Hand-over note: regional medical courier, visit to their island depot

They serve clinics that a van reaches only by ferry. They want a folding, battery-electric cargo quadcopter that rides in a van to the quay and flies the last leg.

What they asked for:
- 30 kg of cargo, 30 minutes in the air with it.
- Their tote measures 340 x 250 x 140 mm. It must go in and out at ground level, with the aircraft standing, and be strapped down.
- Take-off mass up to 90 kg. Without batteries and cargo up to 35 kg, so that two people can lift it. No battery unit over 15 kg, because one person changes them.
- Total thrust at least 1.6 times the take-off weight, for gusts at the quay.
- Folded for the van: within 1,050 x 1,050 mm on the floor and 900 mm high. Unfolding and battery changes without tools.
- Light rain and salt air, -10 to 40 °C.
- Landings on rough ground, up to 3 g at full mass.
- A stop control on the outside that cuts the motors and leaves navigation alive.

Volume is 100 aircraft a year. They compare us with a hired boat, so works cost should stay under €15,000 each without batteries.

Our side: we are a small precision metalworking shop. We have no laminating room, and tooling for the whole aircraft must stay under €25,000. Two fitters do all the assembly, so parts should locate themselves and adjustments should be few.

The customer has no preference about how it folds or how the cargo is carried, as long as one driver can get it ready alone on a windy quay, once it is out of the van.

# The design

**What 30 kg for 30 minutes demands**

I work to 80 kg at take-off, not the permitted 90. That is 196 N a rotor in hover, and I estimate 10.5 kW from the battery. At 90 kg power rises to 10.5 x (90/80)^1.5 = 12.5 kW.

Two 14-cell packs of 54 Ah hold 2 x 54 x 51.8 = 5,594 Wh. That lasts 32 minutes at 80 kg and 27 at 90, so spare mass costs the mission.

A thrust ratio of 1.6 needs 314 N a rotor. I design for 353 N, a ratio of 1.8.

**Choices that set the layout**

| Question | Chosen | Rejected, and why |
|---|---|---|
| Propeller | 1,276 mm across | 1,000 mm: hover power grows by 1.28 to 13.4 kW, so 25 minutes |
| Fold | down, pin under the tube | up, pin on top: thrust opens the joint and the latch must hold about 2.7 kN. Sideways, upright pin: bending goes through the knuckles, and play over a 46 mm sleeve grows 11 times at the rotor |
| Battery | two packs of 11 kg | one of 22 kg: over the 15 kg lift |
| Body plates | 2.28 mm aluminium | 3 mm carbon laminate: lighter (4.7 against 6.2 kg/m²), but dearer, and it takes no clinched nuts |

Rotors stand 950 mm from the centre, 1,344 mm from their neighbours, which leaves 68 mm between discs. One diagonal pair turns against the other to hold heading.

**An arm that thrust pushes shut**

The fold is 522 mm inboard of the rotor, so full thrust makes 353 x 0.522 = 184 N m there. It presses the sleeves' upper faces together and pulls on the 8 mm pin, 31 mm below the axis. With the contact about 20 mm above the axis, the pin carries 184 / 0.051 = 3.6 kN, or 36 MPa in double shear. Bending governs: 1.8 kN x 8 mm / 50 mm³ is about 290 MPa, so the pin must be hardened.

The latch then holds only the arm's weight and landing shocks, about 0.7 kN by estimate. A link hooks over a catch. An eccentric of 2 mm throw draws it against an adjustable strike screw and stops 8° past dead centre, and a spring clip keeps the lever down. With the lever open, the link still hooks the arm until the driver raises it.

The arm is carbon tube, 40 x 36 mm. At the root clamp's mouth it bends with 353 x 0.741 = 262 N m. Over a section modulus of 2,161 mm³ that is 121 MPa.

**Getting the bending into the body**

Each root clamp fills the 46 mm between the plates. Cargo and battery weight enters at the leg sockets, 177 mm out, so the plates see 353 x 0.773 = 273 N m. At 48.3 mm between their middles that is 5.7 kN, compression in the deck. Two stays near the middle are to keep the deck from buckling, which is still to be calculated.

**Direct drive**

| | Needed | Available |
|---|---|---|
| Loaded hover | 10 N m at 1,950 rpm | 12.4 N m continuous |
| Full thrust | 18 N m at 2,600 rpm | 22 N m peak |
| Motor current, hover | 10 / 0.127 = 79 A | controller 120 A |
| Motor current, peak | 22 / 0.127 = 173 A | controller 200 A |

At 90 kg hover would take about 11.3 N m, only 9% under the continuous rating; heating at 40 °C is to be measured, and a taller stator fitted if need be. No gearing is needed. We buy stators, magnets and bearings and turn the rest ourselves, which serves the cost aim. Two 6002 bearings carry the shaft, and the propeller hub is screwed to the bell, so drive torque bypasses the shaft.

**Blades that fold and stay put**

Taking a blade's mass centre at 0.25 m from the rotor axis, 190 g at 2,600 rpm pulls 3.5 kN on its 10 mm pin. Each root turns between acetal washers. A disc spring under the pin's screw should keep the pinch through cold and damp; whether it also takes up the h8 scatter of root and washers is to be worked out. Two pillars on the hub stop the folded blades.

**Cargo low, packs above it**

The box hangs from two cross rails by four M6 bolts. Its rear opening is 288 x 156 mm and it is 386 mm deep inside, so the tote passes with room for straps. The battery cage stands on the same rails. Each pack slides out over the hatch once a quarter-turn door drops.

At 3 g each leg takes 80 x 9.81 x 3 / 4 = 589 N, 122 mm outside the rail joint. That is 72 N m, or 93 MPa in the 25 x 21 mm tube, and twice that if one skid lands alone. The rails bend too: 52 kg of cargo and packs puts 383 N on each hanger, 130 mm from the leg. That is 50 N m, or 107 MPa in the 20 x 16 mm tube. The leg, skid and rail joints are bolted through, so no load there hangs on friction.

**Materials and processes at 100 a year**

| Pieces | Material | Process and what it asks |
|---|---|---|
| Root clamps, sleeves, mounts, sockets, collars, hangers | 6061-T6 | milled; inside corners to suit cutters |
| Hub, hub plate, latch link and lever | 7075-T6 | milled |
| Motor base, bell, bearing cover | 6061-T6 | turned, then drilled or milled |
| Shafts, pins | stainless 420 | turned; fold pins hardened, shaft and blade pins ground |
| Flux ring | mild steel | turned |
| Deck, lower plate | 6061-T6 | laser cut, flat |
| Cage, hatch | 5052-H32 | laser cut; tray and hood also bent |
| Canopy, lower shell | ASA | vacuum formed; 3° draft |
| Root fairings | ASA | moulded |
| Cargo box | HDPE | rotomoulded, 4 mm wall, generous radii |
| Skid tees, pack rails, busbar carrier, masts, small fittings | PA12 | powder printed, no tools |
| Lead guides, blade washers | acetal | turned |
| Busbars, links | tinned copper | laser cut |

Formed covers and printed fittings keep tooling down. Tubes, blades, locks, hinges and the electronics, except our own power board, are bought.

**Power and leads**

Hover draws 10,500 / 51.8 = 203 A through a fuse and solid-state switch to two copper busbars. The outside stop button opens that switch. Navigation is fed from ahead of its contacts, so it stays on. Two satellite antennas 200 mm apart give the heading, since the main current would disturb a compass.

Arm leads lie in waves inside the tubes. These give the roughly 40 mm that folding draws out, and bell-mouthed guides keep the leads off the metal edges.

**Building and servicing it**

1. Busbars, clamps, lower shell and deck go together, then the inner arms and leg sockets.
2. Landing gear, box and cage follow.
3. Outer arms come as finished units and are pinned on; the strike screws are set last.
4. Avionics, canopy, propellers and packs close the job.

Dowels and arm bolts clock the tubes, so nobody has to align the motors. Arm plugs are reached through two belly covers.

**Check against the brief**

- 30 kg cargo: in the take-off budget, but the box isn't proven. Its 4 mm floor takes 30 x 9.81 x 3 = 883 N at 3 g, to be worked out for 40 °C; hanging joints to be load tested.
- 30 minutes: missed. The sum gives 32 minutes to flat. Keeping a fifth in reserve for the landing leaves about 26. The packs must hold 12.5 x 0.5 / 0.8 = 7.8 kWh together, just enough at 90 kg if my power estimate holds and cold cells give it all, both to be measured; in the present cells each would weigh 15.3 kg, so denser ones are needed, in a larger cage.
- Tote: met. 250 x 140 mm passes the opening of 288 x 156, 82 mm above the ground; 340 fits in 386, and two straps hold it.
- Take-off mass: open. It is 77.2 kg by budget, and fittings may bring it to about 80. Packs of 15 kg add 2 x 4 = 8, which leaves 2 for a parachute, fold dampers and the larger cage. These are to be weighed, and whatever they need beyond 2 kg must come off the packs.
- Without batteries: met, 25.2 kg by budget, perhaps 28, of the 35 allowed; to be weighed.
- Battery unit: open. The present packs weigh 11 kg; the larger ones, 3.9 kWh each, may not pass 15 kg and are still to be found and weighed.
- Thrust: 1.8 by calculation at 80 kg, 1.6 at 90, with nothing to spare; to be tested.
- Folded size: met as drawn, about 925 mm square against 1,050 and 806 mm high against 900, with the hubs set square to the arms. A parachute on the roof must stay below 900 mm too. Nothing locks the rotors, so a loose foam holder, not in the model yet, must come with each aircraft to keep the folded blades still in the van.
- No tools: met for folding and packs, by hand levers, a wing knob and pull-out plugs.
- One driver alone: to be tested in wind. One hand holds the arm while the other works the link.
- Rain, salt and temperature: to be tested. The motors are ventilated and rely on varnish and drains, and the battery cage is slotted, so the packs' own cases are sealed, as those of the larger ones must be.
- 3 g landing: to be tested at 90 kg, with the larger packs and the parachute. The legs then see 105 MPa, twice that on one skid, and the rails 124 MPa. The box clears flat ground by 50 mm; whether the landing places need more, and so longer legs, is to be asked.
- Stop control: open. It cuts the motors and leaves guidance on. The arm lamps go dark too, since the speed controllers feed them; they need leads from the power board. The propellers bar the way to the button while they turn, so the driver then uses the radio stop, which opens the same switch. The customer has yet to say whether that will do.
- Cost and tooling: not costed; both must be before release, against €15,000 and €25,000. Aluminium plates, formed covers and our own motors serve them.

Weak points I don't accept as they stand: losing one rotor loses the aircraft, so the arms have no fuses of their own. A parachute whose own trigger also cuts the motors must catch it; below its opening height, to be tested, nobody may stand near. Its place clear of the satellite antennas, and how the frame takes the pull of its lines, are still to be worked out. Full thrust draws about 490 A (10.5 x 1.8^1.5 = 25.4 kW) through a 350 A fuse, so it is for short bursts only. The flight controller reads the current at the switch and ends each burst before the fuse can melt or the switch, rated 300 A continuous, can overheat, timed by the curves of both. The arms are lowered by hand, undamped. Each fold needs a damper that lets a slipped arm down slowly, sized once the arm is weighed.

The model that follows has no parachute, fold dampers, foam holder, lamp leads from the power board or larger packs with their larger cage yet. All five hold up its release.

design.py (build123d, millimetres) builds the pieces and their assembly, and ends with product, the parts list, where each made piece names the folder of its shop programs. Its other words: bodies: what moves as one, the first standing still; joins: how the copies of a body hold; joints: a tree, each at 0 in the pose drawn; stops: copies that meet at the end of a range; cables: drawn only; order: each copy with the way it comes from, and how far; show: about six seconds of the product at work; bends: pressed aside as the other moves; carries: the load of its use; yearly: how many are made in a year; spec: the ratings, loads, sizes and flows of such a product; drives: what moves each axis; tools: tool points with their payload; balances: it walks, flies, swims or balances. Part 1 of 4:

FILE: design.py
"""Folding cargo quadcopter for 30 kg. The nose points to -y; the arms lie on the diagonals."""

import functools
import math

from build123d import *


def sind(angle):
    return math.sin(math.radians(angle))


def cosd(angle):
    return math.cos(math.radians(angle))


def tand(angle):
    return math.tan(math.radians(angle))


# ---------------------------------------------------------------- layout
ROTOR_R, FOLD_R, ARM_Z = 950, 428, 670
ARM_ANGLES = (-45, 45, 135, 225)
PROP_ANGLES = (89, 92, 93, 90)
ARM_D, LEG_D, RAIL_D, TUBE_WALL = 40, 25, 20, 2  # carbon tube, centreless ground to h9
CLEAR = {3: 3.4, 4: 4.5, 5: 5.5, 6: 6.6}  # ISO 273 clearance holes
CLINCH = {3: (4.2, 6.3, 1.5), 4: (5.4, 7.9, 2), 6: (8.7, 11, 4)}  # self-clinching nuts: shank, body, height
LEAD_IN, M3_THREAD, INSERT_HOLE = 0.5, 8, 5  # the hole takes an M4 heat-set insert
PILOT_HOLE, BOSS_H = 2.8, 12  # for a 3.5 x 13 tapping screw in nylon
SLIT, CLAMP_PLAY = 1.5, 0.06  # of every pinch clamp, before it is drawn up
RUN, PRESS = 0.04, 0.03  # off a running shaft, on a pressed one

# ---------------------------------------------------------------- centre frame
PLATE = 2.28
CLAMP_W, CLAMP_H, CLAMP_RIB, CLAMP_FLOOR = 62, 23, 12, 4  # the root clamp: over its ribs, half its height
LEG_Y, ROOT_PITCH = 125, 52
SOCKET_R = LEG_Y / sind(45)
CLAMP_RS = (104, SOCKET_R - ROOT_PITCH / 2, SOCKET_R + ROOT_PITCH / 2)
CLAMP_FROM, CLAMP_TO = CLAMP_RS[0] - CLAMP_RIB / 2, CLAMP_RS[2] + CLAMP_RIB / 2
TUBE_ROOT_R = CLAMP_FROM + CLAMP_FLOOR
ARM_BOLT_R, ARM_BOLT_HOLE = 128, 5.1  # an M5 bolt through clamp and tube stands the motor upright and keeps the arm in
HEAD_ROOM_D, HEAD_ROOM_DEPTH = 8, 3.5  # in the clamp's top, for the screws of the canopy lug
FLOOR_Z, DECK_Z = ARM_Z - CLAMP_H, ARM_Z + CLAMP_H + PLATE  # upper faces of the two plates
BELLY_Z = FLOOR_Z - PLATE
SPACER_D, SPACER_THREAD = 10, 12
SPACERS = [(s * x, y) for x, y in ((48, -184), (126, 0), (68, 172)) for s in (1, -1)]
STAYS = [(52, 0), (-52, 0)]  # two more spacers, which keep the deck from buckling under full thrust
FLOOR_INSET, FLOOR_NOSE_Y = 6.6, -200
PLUG_WINDOWS, PLUG_WINDOW, WINDOW_CORNER = [(84, 0), (-84, 0)], (44, 56), 14  # the arms' plugs are reached through these
FLOOR_WINDOWS = [(0, -125, 56, 84), *[(*at, *PLUG_WINDOW) for at in PLUG_WINDOWS]]  # x, y, width, length
LID, LID_PITCH = (56, 86), 72  # the belly cover under each plug window
GROMMET_R, GROMMET_SIDE, GROMMET_HOLE = 76, 9, 13
FUSE_WINDOW = (14, 70, 34, 72)
AUX_AT, AERIAL_AT = (70, 130), (62, 146)  # a grommet and an aerial on each side

# ---------------------------------------------------------------- canopy and lower shell
NOSE_Y, TAIL_Y, WAIST_X = -236, 196, 146
BROW_R, BROW_SIDE, BROW_H, BROW_LEAN = 217, 39, 10, 60  # the face over each arm: from the centre, its outer corner, height and slope there
SHELL_WALL, SHELL_DRAFT, FLANK_LEAN, CREASE_R = 2, 3, 28, 5
ROOF_Y, ROOF_TOP, ROOF_R, CROWN_R = -22, 96, 305, 900
BLISTER_X, BLISTER_Z, BLISTER_OUT, BLISTER_R = 96, -2, 158, 112  # its axis, its widest place, its radius in plan
SCREEN_FOOT, SCREEN_HEAD = (-219, 13), (-199, 95)  # the cockpit's front face: y, z
COCKPIT_SILL, COCKPIT_HEAD_X, COCKPIT_HEEL = (39, -210, 21), 22, (85, -69, 91)
COCKPIT_PEAK, COCKPIT_END = (-141, 109), (-30, 92)
ROOF_RIBS, RIB_FLANK = [((45, -228), (96, -93), 9, 4), ((38, -217), (85, -92), 3, 2.5)], 40  # a wide and a narrow one: foot, head, width, height
PANEL_T, PANEL_FOOT_W, PANEL_HEAD_W, PANEL_FROM, PANEL_TO = 2, 56, 36, 14, 79
CHIN_H, CHIN_RUN = 10, 22
SHELL_GAP, SPOT_D, SPOT_DEPTH = 0.3, 9, 0.3  # under the deck; spot faces for the screws
NUT_ROOM_D = 14  # in its floor, round the root nuts
GASKET_T, GASKET_SQUEEZE, GASKET_W = 3, 1, 7
RIM_Z = DECK_Z + GASKET_T - GASKET_SQUEEZE
LUG_R, LUG_PITCH, LUG_SCREW_Z = 184, 30, 13
FAIRING_H, FAIRING_DRAFT = 45.2, 0.55
FAIRING_ROWS = [(0, 62, 7), (31, 59, 11), (62, 55, 16), (93, 49, 20), (124, 43, 21.2)]  # from the root clamp, width, corner
FAIRING_WALL, FAIRING_FLANGE, FAIRING_LAND = 1.3, 2, 6
NOTCH_W = FAIRING_ROWS[0][1] + 1.6

# ---------------------------------------------------------------- arm fold, from the butting faces
SLEEVE_D, SLEEVE_L, SLEEVE_FLOOR, SLEEVE_WAY = 46, 62, 4.5, 34
GUIDE_BORE, GUIDE_L, GUIDE_FLANGE, GUIDE_SET, GUIDE_BELL = 20, 12, 1.5, 0.3, 12.5  # the lead guide: its bell bends a 5 mm lead at three diameters
TUBE_STOP = SLEEVE_FLOOR + GUIDE_FLANGE
RIB_FILLET, SIDE_FILLET, SLOT_FILLET = 6.6, 3.5, 2.1  # inside corners, a little over the cutters' radii
LUG_W, LUG_Z, LUG_FROM, LUG_TO = 18, -34, 30, 58
PINCH_Z, PINCH_XS = -29, (37, 51)
DOWEL_D, DOWEL_SEAT, DOWEL_L, DOWEL_X = 3, 2.97, 6, 42  # clocks each fitting on its tube
SAW_D, SAW_X, SAW_Z = 50, 44, -41  # the slitting saw leaves its arc at the slit's end
PIN_Z, PIN_D, KNUCKLE_R, KNUCKLE_L = -31, 8, 8, 17
KNUCKLE_END = KNUCKLE_L + SIDE_FILLET
FORK_W, FORK_GAP, TONGUE_W = 32, 19.2, 15
HEEL, HEEL_FROM, HEEL_TO = 9, 7, 14  # the face that stops the folded arm, from the pin
BUSH_D, BUSH_FLANGE_D, BUSH_FLANGE, BUSH_L = 10, 14, 2, 7
FOLD_ANGLE = 90
POST_W, POST_R, PLINTH_W, PLINTH_Z = 8, 6, 15, 28
LINK_AT, LEVER_AT, LATCH_PIN_D = (-6, 28.5), (24, 37.5), 5  # the link's pull slopes by 17 degrees, more than the angle of friction, so the eccentric cannot climb the strike
LINK_W, LINK_GAP, LINK_R, LINK_HEEL, LINK_OPEN, HEEL_ANGLE = 15, 8.4, 5, 2, 95, 110  # raised, the link leans back and stays there
WEB_FROM, WEB_TO, CATCH_TOP, CATCH_FROM, CATCH_TO, CATCH_BRACE = 3, 14, 41, 4.5, 12, 8
CAM_R, CAM_THROW, CAM_PAST = 6.5, 2, 8  # the eccentric stands this far past dead centre when shut
CAM_AT = (LEVER_AT[0] - CAM_THROW * cosd(CAM_PAST), LEVER_AT[1] + CAM_THROW * sind(CAM_PAST))
HEX_HEAD = 2.8  # the eccentric bears on the head of an M4 strike screw, set 0.02 past touching and locked by a nut
STRIKE_AT = (CAM_AT[0] - CAM_R - HEX_HEAD, 0, LEVER_AT[1] - 1)
LEVER_T, LEVER_TOP, LEVER_KNEE_X, LEVER_TIP_X = 6, 40, 67, 86
LEVER_OPEN = 130
REST_AT, REST_R, REST_L = (38, 31.8), 3.5, 14  # a dowel across the link, on which the free lever rests
CLIP_X, CLIP_W, CLIP_T, CLIP_BEND, CLIP_HOLE = 56, 12, 0.38, 1.6, 3.2
CLIP_GAP, CLIP_LEG, CLIP_NOSE, CLIP_LEAD, CLIP_ANGLE = 8.6, 11.3, 2.6, 3, 35

# ---------------------------------------------------------------- motor mount, from the rotor's axis at the height of the tube
MOUNT_D, MOUNT_FROM, MOUNT_TO, TUBE_END = 47, -60, 52, 25
MOUNT_PINCH_XS, MOUNT_SAW_X = (-48, -24, 0), 4
TABLE_Z, TABLE_T, TABLE_W, TABLE_L, NECK_W = 32, 6, 72, 48, 40
CHANNEL_W, CHANNEL_Z, WINDOW_FROM, WINDOW_TO = 26, 23.5, 27, 45
MOTOR_SCREWS = [(x, y) for x in (16, -16) for y in (28, -28)]
DRAIN_X, DRAIN_D = 36, 5  # lets out the rain that comes in by the leads' window
SHOE_FROM, SHOE_TO, SHOE_W, SHOE_T, SHOE_R, SHOE_TOP, SHOE_NOSE = -56, 50, 56, 3, 15, -24, 20  # the guard under the pod
SHOE_SCREWS = [(-36, -5), (20, -5)]  # both on one side of the slit
LAMP_D, LAMP_L, LAMP_SEAT_D, LAMP_SPIGOT, LAMP_ROOM_D, LAMP_FLOOR, LAMP_NOSE = 44, 15, 36, 5, 30, 4, 8

# ---------------------------------------------------------------- speed controller
ESC_R, ESC_L, ESC_W, ESC_CORNER, ESC_ROUND = 817, 140, 54, 12, 10
ESC_SPLIT_Z, ESC_ROOM_Z, ESC_TOP_Z, ESC_WALL, ESC_MOUTH = 27, 50, 58, 2.5, (27, 13)
ESC_SCREWS = [(x, y) for x in (59, -59) for y in (20.5, -20.5)]
FIN_FROM, FIN_PITCH, FIN_GAP, FIN_DEPTH, FIN_COUNT = -14, 6, 3.5, 5, 5
ESC_KEEL_Z, ESC_FLANGE_Z, ESC_SLOPE, TRAY_WALL, NUT_POCKET = 12, 23, 8, 1.6, 3
ESC_COLLAR_L, ESC_PINCH_Z, ESC_BOARD = 40, -27, (-52, 40, 40)  # the potted board: from, to, width

# ---------------------------------------------------------------- motor
MOTOR_D, BASE_FOOT_D, BASE_RIM_Z, BASE_TOP_Z = 120, 84, 42, 45
BEARING_D, BEARING_OUT, BEARING_W, BEARING_RING = 15, 32, 9, 20.4  # 6002-2RS, C3
BEARING_SEAT = BEARING_OUT + 0.015  # H7: the outer rings slide in
BEARING_ZS, TOWER_D, TOWER_TOP = (41, 68), 44, 79
COVER_D, COVER_Z, COVER_SEAT_Z, COVER_FLOOR, COVER_PCD, COVER_SINK = 52, 30.5, 36, 2.5, 42, 6.8
COVER_GAP = 0.3  # over the cover's flange, so that its lip clamps the outer rings
PILOT_D, PILOT_DEPTH = COVER_D + 0.1, 2  # in the mount
STATOR_D, STATOR_Z, STATOR_H, STATOR_YOKE_D, STATOR_SLOTS, COIL_END = 111, 50.5, 26, 80, 36, 4
MAGNET_BORE, MAGNET_POLES = 112, 42
RING_BORE, RING_FROM, RING_TO = 116, 46.5, 84
BELL_UNDER, BELL_RIM, BELL_CONE, BELL_TOP, BELL_BOSS_D = 81.5, 86, 90, 92, 48
BELL_SKIRT_Z, BELL_SKIRT_BORE, RING_GRIP = 77.5, 110, 0.06
RING_PIN_D, RING_PIN_SEAT, RING_PIN_L, RING_PIN_Z, RING_PIN_ANGLES = 2, 1.98, 5, 80.3, (30, 150, 270)
SPIGOT_D, SPIGOT_H, RETAINER_T = 20, 4, 2.5
BASE_VENTS, BELL_VENTS, VENT_COUNT, VENT_CORNER = (39.5, 56, 8), (29, 53, 10), 6, 3.5  # inner and outer radius, spoke

# ---------------------------------------------------------------- propeller, 50 inch
BLADE_AT, BLADE_PIN_D, BLADE_FOLD = 42, 10, 90
HUB_W, HUB_T, HUB_PLATE, HUB_WINDOW = 36, 6, 5, 18
ROOT_R, ROOT_W, ROOT_T, ROOT_L, ROOT_BLEND = 16, 35, 12, 20, 22
ROOT_BORE = BLADE_PIN_D  # of the steel bush in the root, H7
WASHER_BORE = 10.5
WASHER_D, WASHER_T, PIN_SHORT = 30, 2.5, 0.3  # the pin ends under the plate's top, so that its screw pinches the root between the washers
DISC_BORE, DISC_D, DISC_T, DISC_FREE, DISC_FITTED = 6.2, 18, 0.8, 1.5, 1.3  # stock disc spring to DIN 2093 under that screw, which has a locking patch
HUB_SCREWS = [(x, y) for x in (15, -15) for y in (10, -10)]
PILLAR_H = ROOT_T + 2 * WASHER_T
BLADE_Z = BELL_TOP + HUB_T + WASHER_T + ROOT_T / 2
# from the pivot: station, leading edge, trailing edge, thickness, pitch angle
BLADE_ROWS = [(17, 16, -16, 11, 0), (34, 17, -18, 11, 1), (50, 20, -26, 11, 6), (70, 26, -43, 10.5, 14), (88, 29, -57, 10, 18), (102, 30, -59, 10, 19), (135, 31, -55, 9.5, 19),
              (185, 32, -49, 9, 18), (250, 32, -41, 8, 16), (330, 31, -33, 6.5, 13), (410, 29, -25, 5.5, 11), (480, 26, -20, 4.5, 9),
              (535, 21, -17, 3.5, 8), (570, 12, -17, 2.5, 7), (596, -7, -18, 1.2, 7)]
BLADE_SECTIONS = 36
BLADE_EDGE, BLADE_GRAMS = 0.8, 190

# ---------------------------------------------------------------- landing gear
LEG_LEAN, LEG_TOP_X, SKID_L = 20, 115, 588
FOOT_D, FOOT_L, FOOT_END = 31, 22, 3
SKID_Z, RAIL_Z = FOOT_D / 2, 351
LEG_FROM, SOCKET_BLOCK, SOCKET_ROUND, SOCKET_L, SOCKET_D = 9, 32, 23, 47, 31  # along the leg
SOCKET_PAD, SOCKET_PAD_D, SOCKET_FLANGE, SOCKET_CORNER = 2.3, 9, 8, 8
SOCKET_LUG, SOCKET_PINCH, SOCKET_SAW = (14, 26, 30), (20.5, 39), (40, 31, 41)  # width, reach, start; out, along; saw, out, along
TEE_WALL, TEE_PLAY, TEE_BRANCH, TEE_EAR, TEE_BOSS = 2.4, 0.1, 44, 14, 5.5
COLLAR_W, COLLAR_BACK, COLLAR_ZS, COLLAR_NECK, COLLAR_NECK_H, COLLAR_CORNER = 29, 15.5, (-10, 28), 25, 26, 9
TEE_GRIP, CROSS_HOLE, SOCKET_CROSS, TEE_CROSS, RAIL_CROSS = 33, 4.2, 19, 32, 34  # M4 cross bolts, so that no load hangs on friction
LEG_STOP, RAIL_STOP = 15, 19  # where a tube ends in its tee, from the other's axis
HANGER_X, HANGER_T, HANGER_UP, HANGER_DOWN = 92, 16, 15, 14
HANGER_NOSE, HANGER_BACK, HANGER_FOOT, HANGER_FOOT_T = 20, 28, 47, 9
HANGER_PINCH, HANGER_CAGE, HANGER_THREAD, HANGER_BOX = 14.5, 20, 13, 38

# ---------------------------------------------------------------- battery cage
CAGE_W, CAGE_L, CAGE_H, SHEET, BEND_R = 278, 294, 162, 1.52, 1.6
CAGE_Z = RAIL_Z + HANGER_UP
TRAY_H, TRAY_SCREW_Z, TRAY_LIP, HOOD_LIP = 19, 11, 23, 13
TRAY_SCREW_AT = 124
SLOT_W, WALL_SLOT_FIRST, WALL_SLOT_PITCH, WALL_SLOT_SHIFT, WALL_SLOT_ZS = 11, 18, 37, 26, (13, 56)
WALL_HOLE_D, WALL_HOLE_Z = 7, 62
TOP_SLOT_SPINE, TOP_SLOT_EDGE, TOP_SLOT_PITCH = 16, 120, 45
TOP_CORNER_SLOTS = [((64, -112), (74, -122)), ((81, -93), (110, -122)), ((99, -74), (120, -95))]
LEAD_X, LEAD_NOTCH, GUARD_WALL, GUARD_H = 44, (28, 40), 1.2, 5  # each pack's leads leave through the door
DOOR_HINGE_X, DOOR_HINGE_Z, DOOR_LEAF_HOLES, DOOR_FOOT, DOOR_OPEN = 32, -4, (-10, 20), -2, 150  # the door drops open on two hinges
DOOR_LOCK_Z, DOOR_CRANK = 126, 2  # its quarter-turn lock catches behind the hood's lip
PACK, PACK_X, PACK_GRAMS = (128, 276, 136), 66, 11000  # 14 cells, 54 Ah at 255 Wh/kg
PACK_LIFT, RUNNER_X, RUNNER_NECK, RUNNER_HEAD, RUNNER_H, RUNNER_PLAY = 5, 39, 8, (14, 2.5), 10, 0.4  # each pack slides on two T rails
RUNNER_STOP, RUNNER_LEAD, RUNNER_SCREW_YS = (3, 16), 10, (-125, -42, 42, 125)
PAD_D, PAD_T, PAD_ROUND, PAD_AT = 16, 10, 3, (26, 96)  # a rubber buffer on the door, squeezed by a tenth, presses each pack on its stops
STRAP_W, STRAP_T, STRAP_LOOP = 25, 1.2, 6

# ---------------------------------------------------------------- cargo box
BOX_W, BOX_TOP_W, BOX_Z, BOX_WAIST, BOX_ROUND, BOX_WALL = 394, 246, 50, 214, 13, 4
BOX_H = RAIL_Z - HANGER_DOWN - BOX_Z
BOX_BEADS, BOX_BEAD = (-100, 0, 100), (280, 24, 10)  # stiffen the floor: length, radius, depth
OPENING, OPENING_CORNER, HATCH, HATCH_Z, HATCH_T = (288, 156), 15, (306, 180), 110, 1.9  # in the rear wall
HINGE_X, HINGE_DZ, HINGE_H, HINGE_LEAF, HINGE_HOLES, HINGE_PITCH = -158, 55, 40, 3, (-14, 31), 24
LOCK_X, LOCK_D, LOCK_FLAT = 122, 19, 16
LOCK_CAM, LOCK_RAMP, LOCK_SQUARE = (31, 16, 3), (6.5, 1.5), 7  # the cam's reach, width and thickness; run and rise of its ramps
STRIP, STRIP_T, STRIP_SCREW_X, BOX_SLEEVE_D = (216, 24), 3.04, 55, 10  # a sleeve keeps each bolt from crushing the wall
LASH_AT, LASH_SLOT = (155, 70), (32, 8)  # two cargo straps pass through the floor
SEAL_T, SEAL_W = 4, 4
HATCH_GAP = SEAL_T - GASKET_SQUEEZE  # its foam seal takes up the scatter of the wall
NUT_SEAT, NUT_FLANGE = 6, (11, 2)  # the hinges screw into flanged inserts

# ---------------------------------------------------------------- electrics
BUS_W, BUS_T, BUS_REACH, BUS_FINGER, BUS_TAB = 60, 3.04, 58, 14, (14, 47, 18)  # tab: x, y, width
BUS_POST, BUS_POST_D, BUS_LOW, BUS_GAP = (17, 11), 9, 8, 22
BUS_SCREWS = [(-BUS_POST[0], BUS_POST[1]), (BUS_POST[0], -BUS_POST[1])]
BUS_FEET, BUS_PILOT, BUS_APRON = [(38, 0), (-38, 0)], 4.5, 1.5
TUB_PLAY, TUB_WALL, TUB_H, FOIL_T, FOIL_W = 1.5, 1.5, 40, 0.5, 90  # the carrier walls the bars in, and a foil lines the deck over them
ARM_SOCKET, ARM_PLUG = (29, 58, 12), 20  # from, to, width; the plug's length
POLE_SCREW_RS, POLE_THREAD = (33.5, 42.5), 7  # two M4 screws draw each pole of a socket on its bar
FUSE_PITCH = 51
SWITCH, SWITCH_Y, SWITCH_EAR_X = (60, 40, 24), 130, 37
INLET_Y, INLET, INLET_ZS, INLET_EAR_X, PLUG_X, PLUG_L = 170, (72, 16), (-17, 24), 44, 18, 30
TERMINAL_D, TERMINAL_H, TERMINAL_THREAD, SWITCH_INLET_Y = 14, 3, 12, 138  # the M6 terminals on top of switch and inlet
BOARD, BOARD_T, BOARD_Y, BOARD_HOLES, BOARD_POST_L = (120, 58), 1.6, 137, (112, 50), 8
BOARD_OUTLETS, BOARD_OUTLET_Y = (-24, 6, 36), -24  # 5 V A, 5 V B, 12 V
BOARD_INLET = (53, 6)  # feed A on the left, feed B on the right
PORT, PORT_ZS = 3, (9, 17)  # how far a plug stands out; its two heights above the deck
FC, RADIO, HUB, RECEIVER = (64, 64, 24), (52, 72, 24), (46, 60, 14), (44, 28, 12)
RADIO_X, HUB_X, RECEIVER_Y = 84, -82, -72
GNSS_Y, GNSS_D, GNSS_H, MAST_H, MAST_PITCH = -125, 54, 15, 60, 36
HEADING_AT, HEADING_MAST_H = (-34, 72), 42  # the second antenna, which gives the heading without a compass
AERIAL_D, AERIAL_L, SMA_D, SMA_PITCH, SMA_L = 10, 70, 6.35, 0.706, 11  # on an SMA bulkhead, 1/4-36
BUTTON_X, BUTTON_D, BUTTON_L, BUTTON_SEAL, BUTTON_SQUEEZE = 92, 12, 20, 1.5, 0.2


# ================================================================ shared features
def turned(*points):
    """A piece of revolution about z from its half section (radius, z)."""
    with BuildPart() as piece:
        with BuildSketch(Plane.XZ):
            Polygon(*points, align=None)
        revolve(axis=Axis.Z)
    return piece.part


def ring(bore, outside, low, high):
    return turned((bore / 2, low), (outside / 2, low), (outside / 2, high), (bore / 2, high))


def corners_near(sketch, *points):
    """The corner of a sketch that lies nearest each point."""
    return [min(sketch.vertices(), key=lambda v: math.dist((v.X, v.Y), p)) for p in points]


def both_sides(points):
    """An outline from its half on the +x side."""
    return [*points, *[(-x, y) for x, y in reversed(points) if x]]


def on_diagonal(r, side, angle):
    """The place r along an arm and side to the left of it."""
    return r * cosd(angle) - side * sind(angle), r * sind(angle) + side * cosd(angle)


def leaning(point, heading, lean):
    """A plane that faces the heading and leans back from upright."""
    return Plane(point, z_dir=(cosd(heading) * cosd(lean), sind(heading) * cosd(lean), sind(lean)))


def paired(*planes):
    """The planes, and the same mirrored in x."""
    return [*planes, *[Plane((-p.origin.X, p.origin.Y, p.origin.Z), z_dir=(-p.z_dir.X, p.z_dir.Y, p.z_dir.Z)) for p in planes]]


def slope(a, b):
    """The plane that runs across x through two places (y, z), facing up if they run towards +y and down if towards -y."""
    return Plane((0, *a), x_dir=(1, 0, 0), z_dir=(0, a[1] - b[1], b[0] - a[0]))


def faceted(blank, planes, wall):
    """What lies a wall's thickness behind all the planes."""
    with BuildPart() as piece:
        add(blank)
        for plane in planes:
            split(bisect_by=plane.offset(-wall), keep=Keep.BOTTOM)
    return piece.part


ROOT_HOLES = [on_diagonal(r, s * ROOT_PITCH / 2, a) for a in ARM_ANGLES for r in CLAMP_RS for s in (1, -1)]
ARM_BOLTS = [on_diagonal(ARM_BOLT_R, 0, a) for a in ARM_ANGLES]
AUX_GROMMETS, AERIALS = (both_sides([at]) for at in (AUX_AT, AERIAL_AT))
GROMMETS = [*[on_diagonal(GROMMET_R, GROMMET_SIDE, a) for a in ARM_ANGLES], *AUX_GROMMETS]
LID_SCREWS = [(x, y + s * LID_PITCH / 2) for x, y in PLUG_WINDOWS for s in (1, -1)]
LUG_HOLES = [on_diagonal(LUG_R, s * LUG_PITCH / 2, a) for a in ARM_ANGLES for s in (1, -1)]
BOARD_POSTS = [(x * BOARD_HOLES[0] / 2, BOARD_Y + y * BOARD_HOLES[1] / 2) for x in (1, -1) for y in (1, -1)]
MAST_HOLES = [*[(s * MAST_PITCH / 2, GNSS_Y) for s in (1, -1)], *[(HEADING_AT[0], HEADING_AT[1] + s * MAST_PITCH / 2) for s in (1, -1)]]
UNIT_HOLES = [(s * x, y) for x, y in ((SWITCH_EAR_X, SWITCH_Y), (INLET_EAR_X, INLET_Y)) for s in (1, -1)]


# ================================================================ centre body
def blister_plan(inset):
    with BuildSketch() as plan:
        with Locations((BLISTER_OUT - BLISTER_R, 0)):
            Circle(BLISTER_R - inset)
        split(bisect_by=Plane.YZ.offset(BLISTER_X), keep=Keep.TOP)
    return plan.sketch


def body_outline(inset=0.0):
    """The body seen from above: nose, four arm faces, a waist with a blister each side, tail."""
    across = (BROW_R - inset) / sind(45)
    nose, tail, waist = NOSE_Y + inset, TAIL_Y - inset, WAIST_X - inset
    brow_x, brow_y = on_diagonal(BROW_R - inset, inset - BROW_SIDE, 45)
    waist_y = brow_y - (brow_x - waist)
    with BuildSketch() as outline:
        Polygon(*both_sides([(across + nose, nose), (brow_x, -brow_y), (waist, -waist_y), (waist, waist_y), (brow_x, brow_y), (across - tail, tail)]), align=None)
        add(blister_plan(inset))
        mirror(blister_plan(inset), about=Plane.YZ)
    return outline.sketch


def rounded_outline(inset):
    with BuildSketch() as outline:
        add(body_outline(inset))
        fillet(outline.vertices(), CREASE_R)
    return outline.sketch


def deck_outline():
    with BuildSketch() as deck:
        add(rounded_outline(0))
        for places, d in ((ROOT_HOLES + ARM_BOLTS, CLEAR[5]), (SPACERS + STAYS, CLEAR[4]), (GROMMETS, GROMMET_HOLE), (LUG_HOLES + MAST_HOLES, 4), (BOARD_POSTS, CLINCH[3][0])):
            with Locations(*places):
                Circle(d / 2, mode=Mode.SUBTRACT)
        with Locations(FUSE_WINDOW[:2]):
            RectangleRounded(*FUSE_WINDOW[2:], 8, mode=Mode.SUBTRACT)
    return deck.sketch


def make_deck():
    with BuildPart() as deck:
        extrude(deck_outline(), PLATE)
    return deck.part


def floor_outline():
    with BuildSketch() as floor:
        add(body_outline(FLOOR_INSET))
        split(bisect_by=Plane.XZ.offset(-FLOOR_NOSE_Y), keep=Keep.BOTTOM)
        fillet(floor.vertices(), CREASE_R)
        for places, d in ((ROOT_HOLES + ARM_BOLTS, CLEAR[5]), (SPACERS + STAYS, CLEAR[4]), (BUS_FEET, 4), (BUS_SCREWS, BUS_POST_D + 0.6), (UNIT_HOLES + LID_SCREWS, CLINCH[4][0]), (AERIALS, CLEAR[6])):
            with Locations(*places):
                Circle(d / 2, mode=Mode.SUBTRACT)
        for x, y, width, length in FLOOR_WINDOWS:
            with Locations((x, y)):
                RectangleRounded(width, length, WINDOW_CORNER, mode=Mode.SUBTRACT)
        with Locations((0, INLET_Y)):
            RectangleRounded(INLET[0] - 2, INLET[1], 2, mode=Mode.SUBTRACT)
    return floor.sketch


def make_lower_plate():
    with BuildPart() as plate:
        extrude(floor_outline(), PLATE)
    return plate.part


def clamp_outline():
    """The root clamp seen from above: a square bar with a rib for each pair of bolts."""
    with BuildSketch() as outline:
        with Locations((CLAMP_FROM, 0)):
            Rectangle(CLAMP_TO - CLAMP_FROM, 2 * CLAMP_H, align=(Align.MIN, Align.CENTER))
        with Locations(*[(r, 0) for r in CLAMP_RS]):
            Rectangle(CLAMP_RIB, CLAMP_W)
        fillet([v for v in outline.vertices() if abs(v.Y) < CLAMP_H + 1 and CLAMP_FROM + 1 < v.X < CLAMP_TO - 1], RIB_FILLET)
    return outline.sketch


CLAMP_BOLTS = [(r, s * ROOT_PITCH / 2) for r in CLAMP_RS for s in (1, -1)]
HEAD_ROOMS = [(LUG_R, s * LUG_PITCH / 2, CLAMP_H) for s in (1, -1)]


def make_root_clamp():
    """Passes an arm's bending into both plates; x runs out from the body's centre. The three bolts across its slit pinch the tube, and the arm bolt clocks it."""
    with BuildPart() as clamp:
        extrude(clamp_outline(), CLAMP_H, both=True)
        with Locations(Plane((CLAMP_TO, 0, 0), z_dir=(1, 0, 0))):
            add(tube_bore(CLAMP_TO - TUBE_ROOT_R), mode=Mode.SUBTRACT)
            Hole(SLEEVE_WAY / 2)
        add(block((CLAMP_FROM, CLAMP_TO), (0, CLAMP_W), (-SLIT / 2, SLIT / 2)), mode=Mode.SUBTRACT)
        with Locations(*CLAMP_BOLTS):
            Hole(CLEAR[5] / 2)
        with Locations((ARM_BOLT_R, 0)):
            Hole(ARM_BOLT_HOLE / 2)
        with Locations(*HEAD_ROOMS):
            Hole(HEAD_ROOM_D / 2, HEAD_ROOM_DEPTH)
    return clamp.part


def make_plate_spacer():
    with BuildPart() as spacer:
        Cylinder(SPACER_D / 2, 2 * CLAMP_H)
        chamfer(spacer.edges().filter_by(GeomType.CIRCLE), LEAD_IN)
        for way in (1, -1):
            with Locations(Plane((0, 0, way * CLAMP_H), z_dir=(0, 0, way))):
                add(tapped_hole(4, SPACER_THREAD), mode=Mode.SUBTRACT)
    return spacer.part


TAP_PITCH = {3: 0.5, 4: 0.7, 5: 0.8, 6: 1}


def tap_drill_depth(d, depth):
    """How deep the full diameter of the tap drill goes under a blind thread."""
    return depth + 3 * TAP_PITCH[d]


def tapped_hole(d, depth):
    """The room of a blind tapped hole under z = 0, with the drill's point."""
    core, floor = (d - TAP_PITCH[d]) / 2, -tap_drill_depth(d, depth)
    return turned((0, 0), (0, floor - core * tand(20)), (core, floor), (core, -depth), (d / 2, -depth), (d / 2, 0))


def roof(rise):
    """The canopy's roof: arched from nose to tail and slightly crowned across."""
    half, axis = 200, Axis((0, ROOF_Y, ROOF_TOP - ROOF_R), (1, 0, 0))
    edge = math.sqrt((CROWN_R + rise) ** 2 - half ** 2) - CROWN_R + ROOF_R
    with BuildPart() as arch:
        with BuildSketch(Plane(axis.position)):
            with BuildLine():
                ThreePointArc((-half, edge), (0, ROOF_R + rise), (half, edge))
                Polyline((half, edge), (half, 0), (-half, 0), (-half, edge))
            make_face()
        revolve(axis=axis, revolution_arc=180)
    return arch.part


def block(x, y, z):
    with BuildPart() as blank:
        with Locations((sum(x) / 2, sum(y) / 2, sum(z) / 2)):
            Box(x[1] - x[0], y[1] - y[0], z[1] - z[0])
    return blank.part


SKIRT = 12  # how far the canopy's bodies run on under its rim before they are trimmed
FLANK = leaning((WAIST_X, 0, 0), 0, FLANK_LEAN)
SCREEN = slope(SCREEN_FOOT, SCREEN_HEAD)


def under_rim(wall):
    return Plane((0, 0, -SKIRT - 2 * wall), z_dir=(0, 0, -1))


def hood(wall):
    """The roof, cut to the nose, the tail and the four arm faces, with a scoop in each flank."""
    brows = [leaning((*on_diagonal(BROW_R, 0, a), 0), a, SHELL_DRAFT) for a in (45, -45)]
    ends = [leaning((0, NOSE_Y, 0), -90, SHELL_DRAFT), leaning((0, TAIL_Y, 0), 90, SHELL_DRAFT)]
    with BuildPart() as scoop:
        add(block((60, 260), (-300, 300), (-40, 140)))
        split(bisect_by=FLANK.offset(-wall), keep=Keep.TOP)
        for a in (45, -45):
            corner = on_diagonal(BROW_R, -math.copysign(BROW_SIDE, a), a)
            cheeks = [leaning((*corner, BROW_H), -a, BROW_LEAN), leaning((*corner, 0), -a, SHELL_DRAFT)]
            add(faceted(block((0, 300), (-350, 350), (-60, 160)), cheeks, wall), mode=Mode.SUBTRACT)
    with BuildPart() as body:
        add(faceted(roof(-wall), [*paired(*brows), *ends, under_rim(wall)], wall))
        add(scoop.part, mode=Mode.SUBTRACT)
        mirror(scoop.part, about=Plane.YZ, mode=Mode.SUBTRACT)
        creases = [e for e in body.edges() if e.bounding_box().max.Z > -SKIRT + 1]
        ridges = [e for e in creases if not e.is_interior]
        fillet(ridges, CREASE_R - wall)
    return body.part


def cockpit(wall):
    """The raised wedge on the nose, which houses the satellite receiver."""
    sill, head, heel = Vector(COCKPIT_SILL), Vector(COCKPIT_HEAD_X, *SCREEN_HEAD), Vector(COCKPIT_HEEL)
    sides = paired(Plane(sill, z_dir=(heel - sill).cross(head - sill)), leaning(heel, 35, 55))
    tops = [SCREEN, slope(SCREEN_HEAD, COCKPIT_PEAK), slope(COCKPIT_PEAK, COCKPIT_END), leaning((0, 0, 70), 90, 30), under_rim(wall)]
    with BuildPart() as wedge:
        add(faceted(block((-92 + wall, 92 - wall), (-300, 100), (-40, 140)), sides + tops, wall))
        fillet([e for e in wedge.edges() if e.bounding_box().max.Z > 0], CREASE_R - 1 - wall)
    return wedge.part


def blister(wall):
    with BuildPart() as bulge:
        revolve(Pos(0, 0, BLISTER_Z) * blister_plan(wall), Axis((BLISTER_X, 0, BLISTER_Z), (0, -1, 0)), 150)
    return bulge.part


def on_roof(x, y):
    r = ROOF_R - CROWN_R + math.sqrt(CROWN_R ** 2 - x ** 2)
    return Vector(x, y, ROOF_TOP - ROOF_R + math.sqrt(r ** 2 - (y - ROOF_Y) ** 2))


def roof_rib(wall, foot, head, width, height):
    """A flat-topped bead that climbs the roof beside the cockpit."""
    line = Edge.make_three_point_arc(on_roof(*foot), on_roof(*[(a + b) / 2 for a, b in zip(foot, head)]), on_roof(*head))
    half, depth = width / 2 - wall * tand(45 - RIB_FLANK / 2), height + 6
    with BuildPart() as rib:
        with BuildSketch(Plane(line.arc_center, x_dir=line.normal(), z_dir=line.normal().cross(line @ 0 - line.arc_center))):
            top = line.radius + height - wall
            Polygon(*both_sides([(half + depth * tand(RIB_FLANK), top - depth), (half, top)]), align=None)
        revolve(axis=Axis(line.arc_center, line.normal()), revolution_arc=50)
    return faceted(rib.part, [leaning((0, foot[1], on_roof(*foot).Z), -90, 12).offset(-1), FLANK.offset(-CREASE_R), leaning((0, head[1], ROOF_TOP - 10), 90, 65)], wall)


@functools.cache
def canopy_body(wall):
    """The canopy as a solid, a wall's thickness under its outside."""
    with BuildPart() as body:
        add(hood(wall))
        add(cockpit(wall))
        for feature in (blister(wall), *[roof_rib(wall, *rib) for rib in ROOF_RIBS]):
            add(feature)
            mirror(feature, about=Plane.YZ)
    return body.part


def canopy_screw_seats():
    """Where each canopy screw bears, facing out."""
    return [leaning((*on_diagonal(BROW_R - LUG_SCREW_Z * tand(SHELL_DRAFT), 0, a), LUG_SCREW_Z), a, SHELL_DRAFT) for a in ARM_ANGLES]


def make_canopy():
    with BuildPart() as canopy:
        add(canopy_body(0))
        add(canopy_body(SHELL_WALL), mode=Mode.SUBTRACT)
        split(bisect_by=Plane.XY, keep=Keep.TOP)
        with Locations(*canopy_screw_seats()):
            Cylinder(CLEAR[4] / 2, 4 * SHELL_WALL, mode=Mode.SUBTRACT)
    return canopy.part


def panel_outline():
    with BuildSketch() as panel:
        Polygon(*both_sides([(PANEL_FOOT_W / 2, PANEL_FROM), (PANEL_HEAD_W / 2, PANEL_TO)]), align=None)
        fillet(panel.vertices(), 4)
    return panel.sketch


def make_front_panel():
    with BuildPart() as panel:
        extrude(panel_outline(), PANEL_T)
    return panel.part


def gasket_outline():
    with BuildSketch() as gasket:
        add(rounded_outline(0))
        add(rounded_outline(GASKET_W), mode=Mode.SUBTRACT)
    return gasket.sketch


def make_gasket():
    with BuildPart() as gasket:
        extrude(gasket_outline(), GASKET_T)
    return gasket.part


def make_canopy_lug():
    """Stands on the deck, steps over the gasket and takes a canopy screw; x runs along the arm."""
    rim = RIM_Z - DECK_Z
    face = leaning((BROW_R - LUG_R - LUG_SCREW_Z * tand(SHELL_DRAFT), 0, rim + LUG_SCREW_Z), 0, SHELL_DRAFT).offset(-SHELL_WALL)
    toe, top = BROW_R - GASKET_W - 1 - LUG_R, rim + LUG_SCREW_Z + 6
    with BuildPart() as lug:
        with BuildSketch():
            SlotOverall(LUG_PITCH + 10, 10, rotation=90)
        extrude(amount=BOSS_H)
        with BuildSketch(Plane.XZ):
            Polygon((0, 0), (toe, 0), (toe, GASKET_T + 1), (toe + 9, GASKET_T + 4), (toe + 9, top), (toe - 6, top), (0, 8), align=None)
        extrude(amount=6.5, both=True)
        split(bisect_by=face, keep=Keep.BOTTOM)
        with Locations(face):
            Cylinder(INSERT_HOLE / 2, 8, align=(Align.CENTER, Align.CENTER, Align.MAX), mode=Mode.SUBTRACT)
        with Locations((0, LUG_PITCH / 2), (0, -LUG_PITCH / 2)):
            Hole(PILOT_HOLE / 2)
    return lug.part


SHELL_H = 2 * CLAMP_H + PLATE + SHELL_WALL - SHELL_GAP


def shell_body(wall, above=0):
    """The lower shell as a solid that hangs from its rim at z = 0."""
    depth = SHELL_H - wall
    chin = slope((NOSE_Y + 2 + CHIN_RUN, -SHELL_H), (NOSE_Y + 2, CHIN_H - SHELL_H))
    with BuildPart() as body:
        sections = [Plane.XY.offset(z) * body_outline(wall - z * tand(SHELL_DRAFT)) for z in (-depth, above)]
        loft(sections, ruled=True)
        split(bisect_by=chin.offset(-wall), keep=Keep.BOTTOM)
        fillet([e for e in body.edges() if e.bounding_box().min.Z < -1 and not e.is_interior], CREASE_R - 1 - wall)
    return body.part


def belly_openings():
    """What is routed out of the lower shell's floor."""
    with BuildSketch() as openings:
        with Locations(*PLUG_WINDOWS):
            RectangleRounded(*PLUG_WINDOW, WINDOW_CORNER)
        with Locations((0, INLET_Y)):
            SlotCenterToCenter(2 * INLET_EAR_X, INLET[1] + 2)
    return openings.sketch


def arm_notch():
    with BuildSketch() as notch:
        with Locations((BROW_R + 4, 0)):
            RectangleRounded(32, NOTCH_W, RIB_FILLET)
    return notch.sketch


ROOT_NUTS = [p for p in ROOT_HOLES if math.hypot(*p) < CLAMP_RS[1]]
PAD_HOLES = [*[p for p in ROOT_HOLES if p not in ROOT_NUTS], *UNIT_HOLES[:2], *STAYS, *BUS_FEET, *BUS_SCREWS]
BELLY_HOLES = [(SPACERS + LID_SCREWS, CLEAR[4]), (AERIALS, CLEAR[6]), (PAD_HOLES, SOCKET_PAD_D + 1), (ROOT_NUTS + ARM_BOLTS, NUT_ROOM_D)]  # the lower plate lies on all of them
BUTTON_SEAT = leaning((BUTTON_X, TAIL_Y - CLAMP_H * tand(SHELL_DRAFT), -CLAMP_H), 90, -SHELL_DRAFT)
NOTCH_H = 2 * CLAMP_H - SHELL_GAP


def make_lower_shell():
    """Stays on in service, since the leg sockets pass through it; the plugs are reached through two covered windows."""
    with BuildPart() as shell:
        add(shell_body(0))
        add(shell_body(SHELL_WALL, 1), mode=Mode.SUBTRACT)
        extrude(Plane.XY.offset(-SHELL_H) * belly_openings(), SHELL_WALL + 1, mode=Mode.SUBTRACT)
        for places, d in BELLY_HOLES:
            with Locations(*[(x, y, -SHELL_H) for x, y in places]):
                Cylinder(d / 2, 6 * SHELL_WALL, mode=Mode.SUBTRACT)
        with Locations(*[(x, y, -SHELL_H) for x, y in SPACERS]):
            Cylinder(SPOT_D / 2, 2 * SPOT_DEPTH, mode=Mode.SUBTRACT)
        for angle in ARM_ANGLES:
            extrude(Rot(0, 0, angle) * arm_notch(), NOTCH_H, dir=(0, 0, -1), mode=Mode.SUBTRACT)
        with Locations(BUTTON_SEAT):
            Cylinder((BUTTON_D + 0.2) / 2, 4 * SHELL_WALL, mode=Mode.SUBTRACT)
    return shell.part


def lid_outline():
    with BuildSketch() as lid:
        RectangleRounded(*LID, WINDOW_CORNER)
        with GridLocations(0, LID_PITCH, 1, 2):
            Circle(CLEAR[4] / 2, mode=Mode.SUBTRACT)
    return lid.sketch


def make_belly_cover():
    with BuildPart() as cover:
        extrude(lid_outline(), SHEET)
    return cover.part


def fairing_body(wall):
    with BuildPart() as body:
        for x, width, corner in FAIRING_ROWS:
            with BuildSketch(Plane.YZ.offset(x)):
                RectangleRounded(width - 2 * wall, FAIRING_H - 2 * (x * tand(FAIRING_DRAFT) + wall), corner - wall)
        loft()
    return body.part


def fairing_room():
    """Follows the outside, up to a short land that is bonded on the tube."""
    length = FAIRING_ROWS[-1][0]
    with BuildPart() as room:
        add(fairing_body(FAIRING_WALL))
        split(bisect_by=Plane.YZ.offset(length - FAIRING_LAND), keep=Keep.BOTTOM)
        with BuildSketch(Plane.YZ.offset(length)):
            Circle(ARM_D / 2 + 0.05)
        extrude(amount=-FAIRING_LAND, taper=-1)
    return room.part


def make_root_fairing():
    """Flares from the tube to the body; its flange lies on the root clamp and fills the lower shell's notch."""
    with BuildPart() as fairing:
        add(fairing_body(0))
        with BuildSketch(Plane.YZ):
            RectangleRounded(NOTCH_W - 0.8, FAIRING_H + 0.2, 1)
        extrude(amount=FAIRING_FLANGE)
        add(fairing_room(), mode=Mode.SUBTRACT)
    return fairing.part


# ================================================================ arm fold; x runs out along the arm
def across(width):
    """The face at y = width / 2 of something that wide, as a plane that faces out."""
    return Plane((0, width / 2, 0), x_dir=(1, 0, 0), z_dir=(0, 1, 0))


def sleeve_section(lower_w):
    """A sleeve seen along the tube: a ring with a rib below and a plinth above."""
    with BuildSketch() as section:
        Circle(SLEEVE_D / 2)
        Rectangle(lower_w, SLEEVE_D + 4, align=(Align.CENTER, Align.MAX))
        Rectangle(PLINTH_W, SLEEVE_D, align=(Align.CENTER, Align.MIN))
        fillet([v for v in section.vertices() if abs(math.hypot(v.X, v.Y) - SLEEVE_D / 2) < 0.01 and abs(v.Y) > 1], RIB_FILLET)
    return section.sketch


def sleeve_side(way):
    """What both sleeves share, seen from the side: the barrel and its pinch lug. way is -1 inboard, 1 outboard."""
    r = SLEEVE_D / 2
    with BuildSketch() as side:
        Rectangle(SLEEVE_L, SLEEVE_D, align=(Align.MIN if way > 0 else Align.MAX, Align.CENTER))
        with Locations((way * (LUG_FROM + LUG_TO) / 2, (LUG_Z - r + 8) / 2)):
            RectangleRounded(LUG_TO - LUG_FROM, 8 - LUG_Z - r, 4)
        fillet(corners_near(side, (way * LUG_FROM, -r), (way * LUG_TO, -r)), SIDE_FILLET)
    return side.sketch


def tube_bore(depth, d=ARM_D + CLAMP_PLAY):
    """The room for a tube under z = 0, with its lead-in."""
    r = d / 2
    return turned((0, 0), (0, -depth), (r, -depth), (r, -LEAD_IN), (r + LEAD_IN, 0))


def saw_cut(start, end):
    """The slit of a pinch clamp under the tube."""
    with BuildPart() as cut:
        with BuildSketch(Plane.XZ):
            with Locations(((start + end) / 2, SAW_Z)):
                SlotCenterToCenter(abs(end - start), SAW_D)
        extrude(amount=SLIT / 2, both=True)
    return cut.part


def dowel_hole(x):
    with BuildPart() as hole:
        with Locations((x, 0, 0)):
            Cylinder(DOWEL_SEAT / 2, ARM_D, align=(Align.CENTER, Align.CENTER, Align.MIN))
    return hole.part


def pinch_hole(width):
    """Across a slit lug along y: clear on the +y side, tapped M4 on the other."""
    with BuildPart() as hole:
        with Locations(across(0)):
            Cylinder(CLEAR[4] / 2, width, align=(Align.CENTER, Align.CENTER, Align.MIN))
            Cylinder(4 / 2, width, align=(Align.CENTER, Align.CENTER, Align.MAX))
    return hole.part


def sleeve_cuts(way, post_x):
    """The bore, cable way, slit and holes of a sleeve, and the flanks of its post."""
    mouth = Plane((way * SLEEVE_L, 0, 0), z_dir=(way, 0, 0))
    with BuildPart() as cuts:
        with Locations(mouth):
            add(tube_bore(SLEEVE_L - SLEEVE_FLOOR))
            Cylinder(SLEEVE_WAY / 2, 2 * SLEEVE_L + 2)
        add(saw_cut(way * SAW_X, way * 2 * SLEEVE_L))
        add(dowel_hole(way * DOWEL_X))
        with Locations(*[(way * x, 0, PINCH_Z) for x in PINCH_XS]):
            add(pinch_hole(LUG_W))
        with Locations(*[(post_x, s * (POST_W / 2 + 5), SLEEVE_D / 2 + 15) for s in (1, -1)]):
            Box(36, 10, 30)
    return cuts.part


def inner_side():
    """The inner sleeve seen from the side, with the fork of the fold, the block that stops it and the post of the latch."""
    r, ear, foot, back = SLEEVE_D / 2, PIN_Z - KNUCKLE_R, PIN_Z - HEEL_TO, LINK_AT[0] - POST_R
    knee = (ear - foot - HEEL, ear)
    with BuildSketch() as side:
        add(sleeve_side(-1))
        Polygon((-KNUCKLE_L, -r), (-KNUCKLE_L, foot), (-HEEL, foot), knee, (0, ear), (0, -r), align=None)
        Polygon((back, r), (0, r), (0, LINK_AT[1]), (back, LINK_AT[1]), align=None)
        fillet(corners_near(side, (-KNUCKLE_L, -r), (back, r), (-KNUCKLE_L, foot), knee), SIDE_FILLET)
        with Locations((0, PIN_Z)):
            Circle(KNUCKLE_R)
            Circle(PIN_D / 2, mode=Mode.SUBTRACT)
        with Locations(LINK_AT):
            Circle(POST_R)
            Circle(LATCH_PIN_D / 2, mode=Mode.SUBTRACT)
    return side.sketch


def fork_gap():
    """The room for the tongue, seen along the tube."""
    with BuildSketch() as gap:
        with Locations((0, PIN_Z + HEEL)):
            RectangleRounded(FORK_GAP, 4 * KNUCKLE_R, SLOT_FILLET, align=(Align.CENTER, Align.MAX))
    return gap.sketch


def make_inner_sleeve():
    with BuildPart() as sleeve:
        extrude(Plane.YZ.offset(-KNUCKLE_END) * sleeve_section(LUG_W), SLEEVE_L - KNUCKLE_END, dir=(-1, 0, 0))
        extrude(Plane.YZ.offset(-KNUCKLE_END) * sleeve_section(FORK_W), KNUCKLE_END + KNUCKLE_R, dir=(1, 0, 0))
        extrude(Plane.XZ * inner_side(), SLEEVE_D, both=True, mode=Mode.INTERSECT)
        add(sleeve_cuts(-1, LINK_AT[0]), mode=Mode.SUBTRACT)
        extrude(Plane.YZ.offset(-HEEL) * fork_gap(), HEEL + KNUCKLE_R, dir=(1, 0, 0), mode=Mode.SUBTRACT)
    return sleeve.part

def outer_side():
    """The outer sleeve seen from the side: the tongue with its stop heel, the braced catch of the latch and the seat of the lever clip."""
    r, heel, seat = SLEEVE_D / 2, PIN_Z - HEEL, CLIP_X - CLIP_W / 2 - 2
    toe, knee = (CATCH_TO + CATCH_BRACE, r), (CATCH_TO, r + CATCH_BRACE)
    with BuildSketch() as side:
        add(sleeve_side(1))
        Polygon((0, -r), (0, PIN_Z - KNUCKLE_R), (HEEL_FROM, heel), (HEEL_TO, heel), (KNUCKLE_L, -r), align=None)
        Polygon((CATCH_FROM, r), toe, knee, (CATCH_TO, CATCH_TOP), (CATCH_FROM, CATCH_TOP), align=None)
        Polygon((seat, r), (SLEEVE_L, r), (SLEEVE_L, PLINTH_Z), (seat, PLINTH_Z), align=None)
        fillet(corners_near(side, (KNUCKLE_L, -r), (CATCH_FROM, r), toe, knee, (seat, r)), SIDE_FILLET)
        with Locations((0, PIN_Z)):
            Circle(KNUCKLE_R)
            Circle(BUSH_D / 2, mode=Mode.SUBTRACT)
    return side.sketch


def make_outer_sleeve():
    r = SLEEVE_D / 2
    with BuildPart() as sleeve:
        extrude(Plane.YZ.offset(SLEEVE_L) * sleeve_section(LUG_W), SLEEVE_L + KNUCKLE_R, dir=(-1, 0, 0))
        extrude(Plane.XZ * outer_side(), SLEEVE_D, both=True, mode=Mode.INTERSECT)
        add(sleeve_cuts(1, CATCH_TO), mode=Mode.SUBTRACT)
        for s in (1, -1):
            add(block((-KNUCKLE_R, KNUCKLE_END), sorted((s * TONGUE_W / 2, s * r)), (PIN_Z - HEEL, -r)), mode=Mode.SUBTRACT)
        with Locations((CLIP_X, 0, PLINTH_Z)):
            Hole(3 / 2, PLINTH_Z / 2)
        with Locations(Plane(STRIKE_AT, z_dir=(1, 0, 0))):
            Hole(4 / 2, STRIKE_AT[0])
    return sleeve.part


def make_lead_guide():
    """Lines a sleeve's cable way, with its bell toward the butting face at z = 0; the tube's end holds its flange."""
    bore, seat, flange, spigot, end = GUIDE_BORE / 2, SLEEVE_WAY / 2 - 0.1, ARM_D / 2 - 0.2, ARM_D / 2 - TUBE_WALL - 0.4, GUIDE_SET + GUIDE_L
    throat, lip = (bore, GUIDE_SET + GUIDE_BELL * sind(50)), (bore + GUIDE_BELL * (1 - cosd(50)), GUIDE_SET)
    with BuildPart() as guide:
        with BuildSketch(Plane.XZ):
            with BuildLine():
                Polyline(lip, (seat - LEAD_IN, GUIDE_SET), (seat, GUIDE_SET + LEAD_IN), (seat, SLEEVE_FLOOR), (flange, SLEEVE_FLOOR), (flange, TUBE_STOP), (spigot, TUBE_STOP),
                         (spigot, end - 1), (spigot - 1, end), (bore + 1.5, end), (bore, end - 1.5), throat)
                RadiusArc(throat, lip, -GUIDE_BELL)
            make_face()
        revolve(axis=Axis.Z)
    return guide.part


def clevis_pin(d, grip, head, groove):
    """A headed pin along -z with the groove of a DIN 6799 clip: head (diameter, height), groove (diameter, width)."""
    r, (head_d, head_h), (groove_d, groove_w) = (d - RUN) / 2, head, groove
    end = -grip - groove_w - 1.6
    return turned((0, head_h), (0, end), (r - LEAD_IN, end), (r, end + LEAD_IN), (r, -grip - groove_w), (groove_d / 2, -grip - groove_w), (groove_d / 2, -grip),
                  (r, -grip), (r, 0), (head_d / 2, 0), (head_d / 2, head_h), )


FOLD_PIN = (PIN_D, FORK_W + 0.2, (12, 2), (6, 0.75))
LATCH_PIN = (LATCH_PIN_D, LINK_W + 0.2, (8, 1.5), (3.2, 0.65))


def make_fold_pin():
    return clevis_pin(*FOLD_PIN)


def make_latch_pin():
    return clevis_pin(*LATCH_PIN)


def make_fold_bush():
    r = (BUSH_D + PRESS) / 2
    return turned((PIN_D / 2, -BUSH_L), (r - 0.3, -BUSH_L), (r, 0.6 - BUSH_L), (r, 0), (BUSH_FLANGE_D / 2, 0), (BUSH_FLANGE_D / 2, BUSH_FLANGE), (PIN_D / 2, BUSH_FLANGE))


def tapered_bar(a, ra, b, rb):
    """Two circles and the bar between them."""
    way = math.degrees(math.atan2(b[1] - a[1], b[0] - a[0]))
    turn = math.degrees(math.acos((ra - rb) / math.dist(a, b)))
    rim = lambda centre, r, s: (centre[0] + r * cosd(way + s * turn), centre[1] + r * sind(way + s * turn))
    with BuildSketch() as bar:
        with BuildLine():
            Line(rim(a, ra, -1), rim(b, rb, -1))
            ThreePointArc(rim(b, rb, -1), rim(b, rb, 0), rim(b, rb, 1))
            Line(rim(b, rb, 1), rim(a, ra, 1))
            ThreePointArc(rim(a, ra, 1), rim(a, -ra, 0), rim(a, ra, -1))
        make_face()
    return bar.sketch


def link_gaps():
    """The room for the post and the lever, each side of the link's web."""
    with BuildSketch() as gaps:
        with Locations((WEB_FROM - 20, 0), (WEB_TO + 20, 0)):
            RectangleRounded(40, LINK_GAP, SLOT_FILLET)
    return gaps.sketch


def make_latch_link():
    """Two cheeks and a web that rests on the catch; its heel meets the sleeve when it is raised."""
    reach = (SLEEVE_D / 2 + LINK_HEEL - LINK_AT[1]) / sind(HEEL_ANGLE + LINK_OPEN)
    heel, top = (LINK_AT[0] + reach * cosd(HEEL_ANGLE), LINK_AT[1] + reach * sind(HEEL_ANGLE)), CATCH_TOP + 3
    with BuildPart() as link:
        with BuildSketch(Plane.XZ):
            add(tapered_bar(LINK_AT, LINK_R, heel, LINK_HEEL))
            add(tapered_bar(LINK_AT, LINK_R, REST_AT, REST_R))
            add(tapered_bar(LEVER_AT, LINK_R, REST_AT, REST_R))
            add(tapered_bar(heel, LINK_HEEL, (WEB_FROM, top - 2), 2))
            add(tapered_bar(LEVER_AT, LINK_R, (WEB_TO + 2, top - 2), 2))
            Polygon(LINK_AT, REST_AT, LEVER_AT, (WEB_TO + 2, top), (WEB_FROM, top), heel, align=None)
            with Locations(LINK_AT, LEVER_AT):
                Circle(LATCH_PIN_D / 2, mode=Mode.SUBTRACT)
            with Locations(REST_AT):
                Circle(DOWEL_SEAT / 2, mode=Mode.SUBTRACT)
        extrude(amount=LINK_W / 2, both=True)
        add(block((-40, 60), (-LINK_GAP / 2, LINK_GAP / 2), (0, CATCH_TOP)), mode=Mode.SUBTRACT)
        extrude(Plane.XY.offset(CATCH_TOP) * link_gaps(), 10, dir=(0, 0, 1), mode=Mode.SUBTRACT)
    return link.part


def make_latch_lever():
    """An eccentric with a handle, whose tip rests on the tube."""
    r = LEVER_T / 2
    knee, tip = (LEVER_KNEE_X, LEVER_TOP - r), (LEVER_TIP_X, ARM_D / 2 + 2.5)
    with BuildPart() as lever:
        with BuildSketch(Plane.XZ) as side:
            with Locations(CAM_AT):
                Circle(CAM_R)
            add(tapered_bar((LEVER_AT[0], knee[1]), r, knee, r))
            add(tapered_bar(knee, r, tip, 2.5))
            fillet(corners_near(side, (CAM_AT[0] + CAM_R, LEVER_TOP), (CAM_AT[0] + CAM_R, LEVER_TOP - LEVER_T), (knee[0] - 1, knee[1] - r)), SIDE_FILLET)
            with Locations(LEVER_AT):
                Circle(LATCH_PIN_D / 2, mode=Mode.SUBTRACT)
        extrude(amount=POST_W / 2, both=True)
    return lever.part


def clip_line():
    """The corners of the lever clip's middle line, from its base to the tip of one leg."""
    y, z = (CLIP_GAP + CLIP_T) / 2, CLIP_T / 2
    nose = (y - CLIP_NOSE * sind(CLIP_ANGLE), z + CLIP_LEG + CLIP_NOSE * cosd(CLIP_ANGLE))
    return [(y, z), (y, z + CLIP_LEG), nose, (nose[0] + CLIP_LEAD * sind(CLIP_ANGLE), nose[1] + CLIP_LEAD * cosd(CLIP_ANGLE))]


def make_lever_clip():
    """The safety catch: two spring legs snap over the shut lever."""
    leg = clip_line()
    with BuildPart() as clip:
        with BuildSketch(Plane.YZ):
            with BuildLine() as middle:
                FilletPolyline(*[(-y, z) for y, z in reversed(leg)], *leg, radius=CLIP_BEND + CLIP_T / 2)
            trace(line_width=CLIP_T)
        extrude(amount=CLIP_W / 2, both=True)
        Cylinder(CLIP_HOLE / 2, 2, mode=Mode.SUBTRACT)
    return clip.part


# ================================================================ motor mount, lamp and speed controller
def mount_section():
    """The mount seen along the tube: pinch lug, ring, neck and the table for the motor."""
    under = TABLE_Z - TABLE_T
    neck = (math.sqrt((MOUNT_D / 2 + RIB_FILLET) ** 2 - (under - RIB_FILLET) ** 2), under - RIB_FILLET)
    with BuildSketch() as section:
        Circle(MOUNT_D / 2)
        Rectangle(LUG_W, -LUG_Z, align=(Align.CENTER, Align.MAX))
        fillet(corners_near(section, (LUG_W / 2, -MOUNT_D / 2), (-LUG_W / 2, -MOUNT_D / 2)), RIB_FILLET)
        Polygon(*both_sides([(0, 0), neck, (neck[0], under), (TABLE_W / 2, under), (TABLE_W / 2, TABLE_Z)]), align=None)
        with Locations(neck, (-neck[0], neck[1])):
            Circle(RIB_FILLET, mode=Mode.SUBTRACT)
    return section.sketch


def table_outline():
    run = (TABLE_W - NECK_W) / 2
    half = [(MOUNT_FROM, NECK_W / 2), (-TABLE_L / 2 - run, NECK_W / 2), (-TABLE_L / 2, TABLE_W / 2), (TABLE_L / 2, TABLE_W / 2), (TABLE_L / 2 + run, NECK_W / 2), (MOUNT_TO, NECK_W / 2)]
    with BuildSketch() as table:
        Polygon(*[(x, -y) for x, y in half], *reversed(half), align=None)
        fillet([v for v in table.vertices() if MOUNT_FROM + 1 < v.X < MOUNT_TO - 1], RIB_FILLET)
    return table.sketch
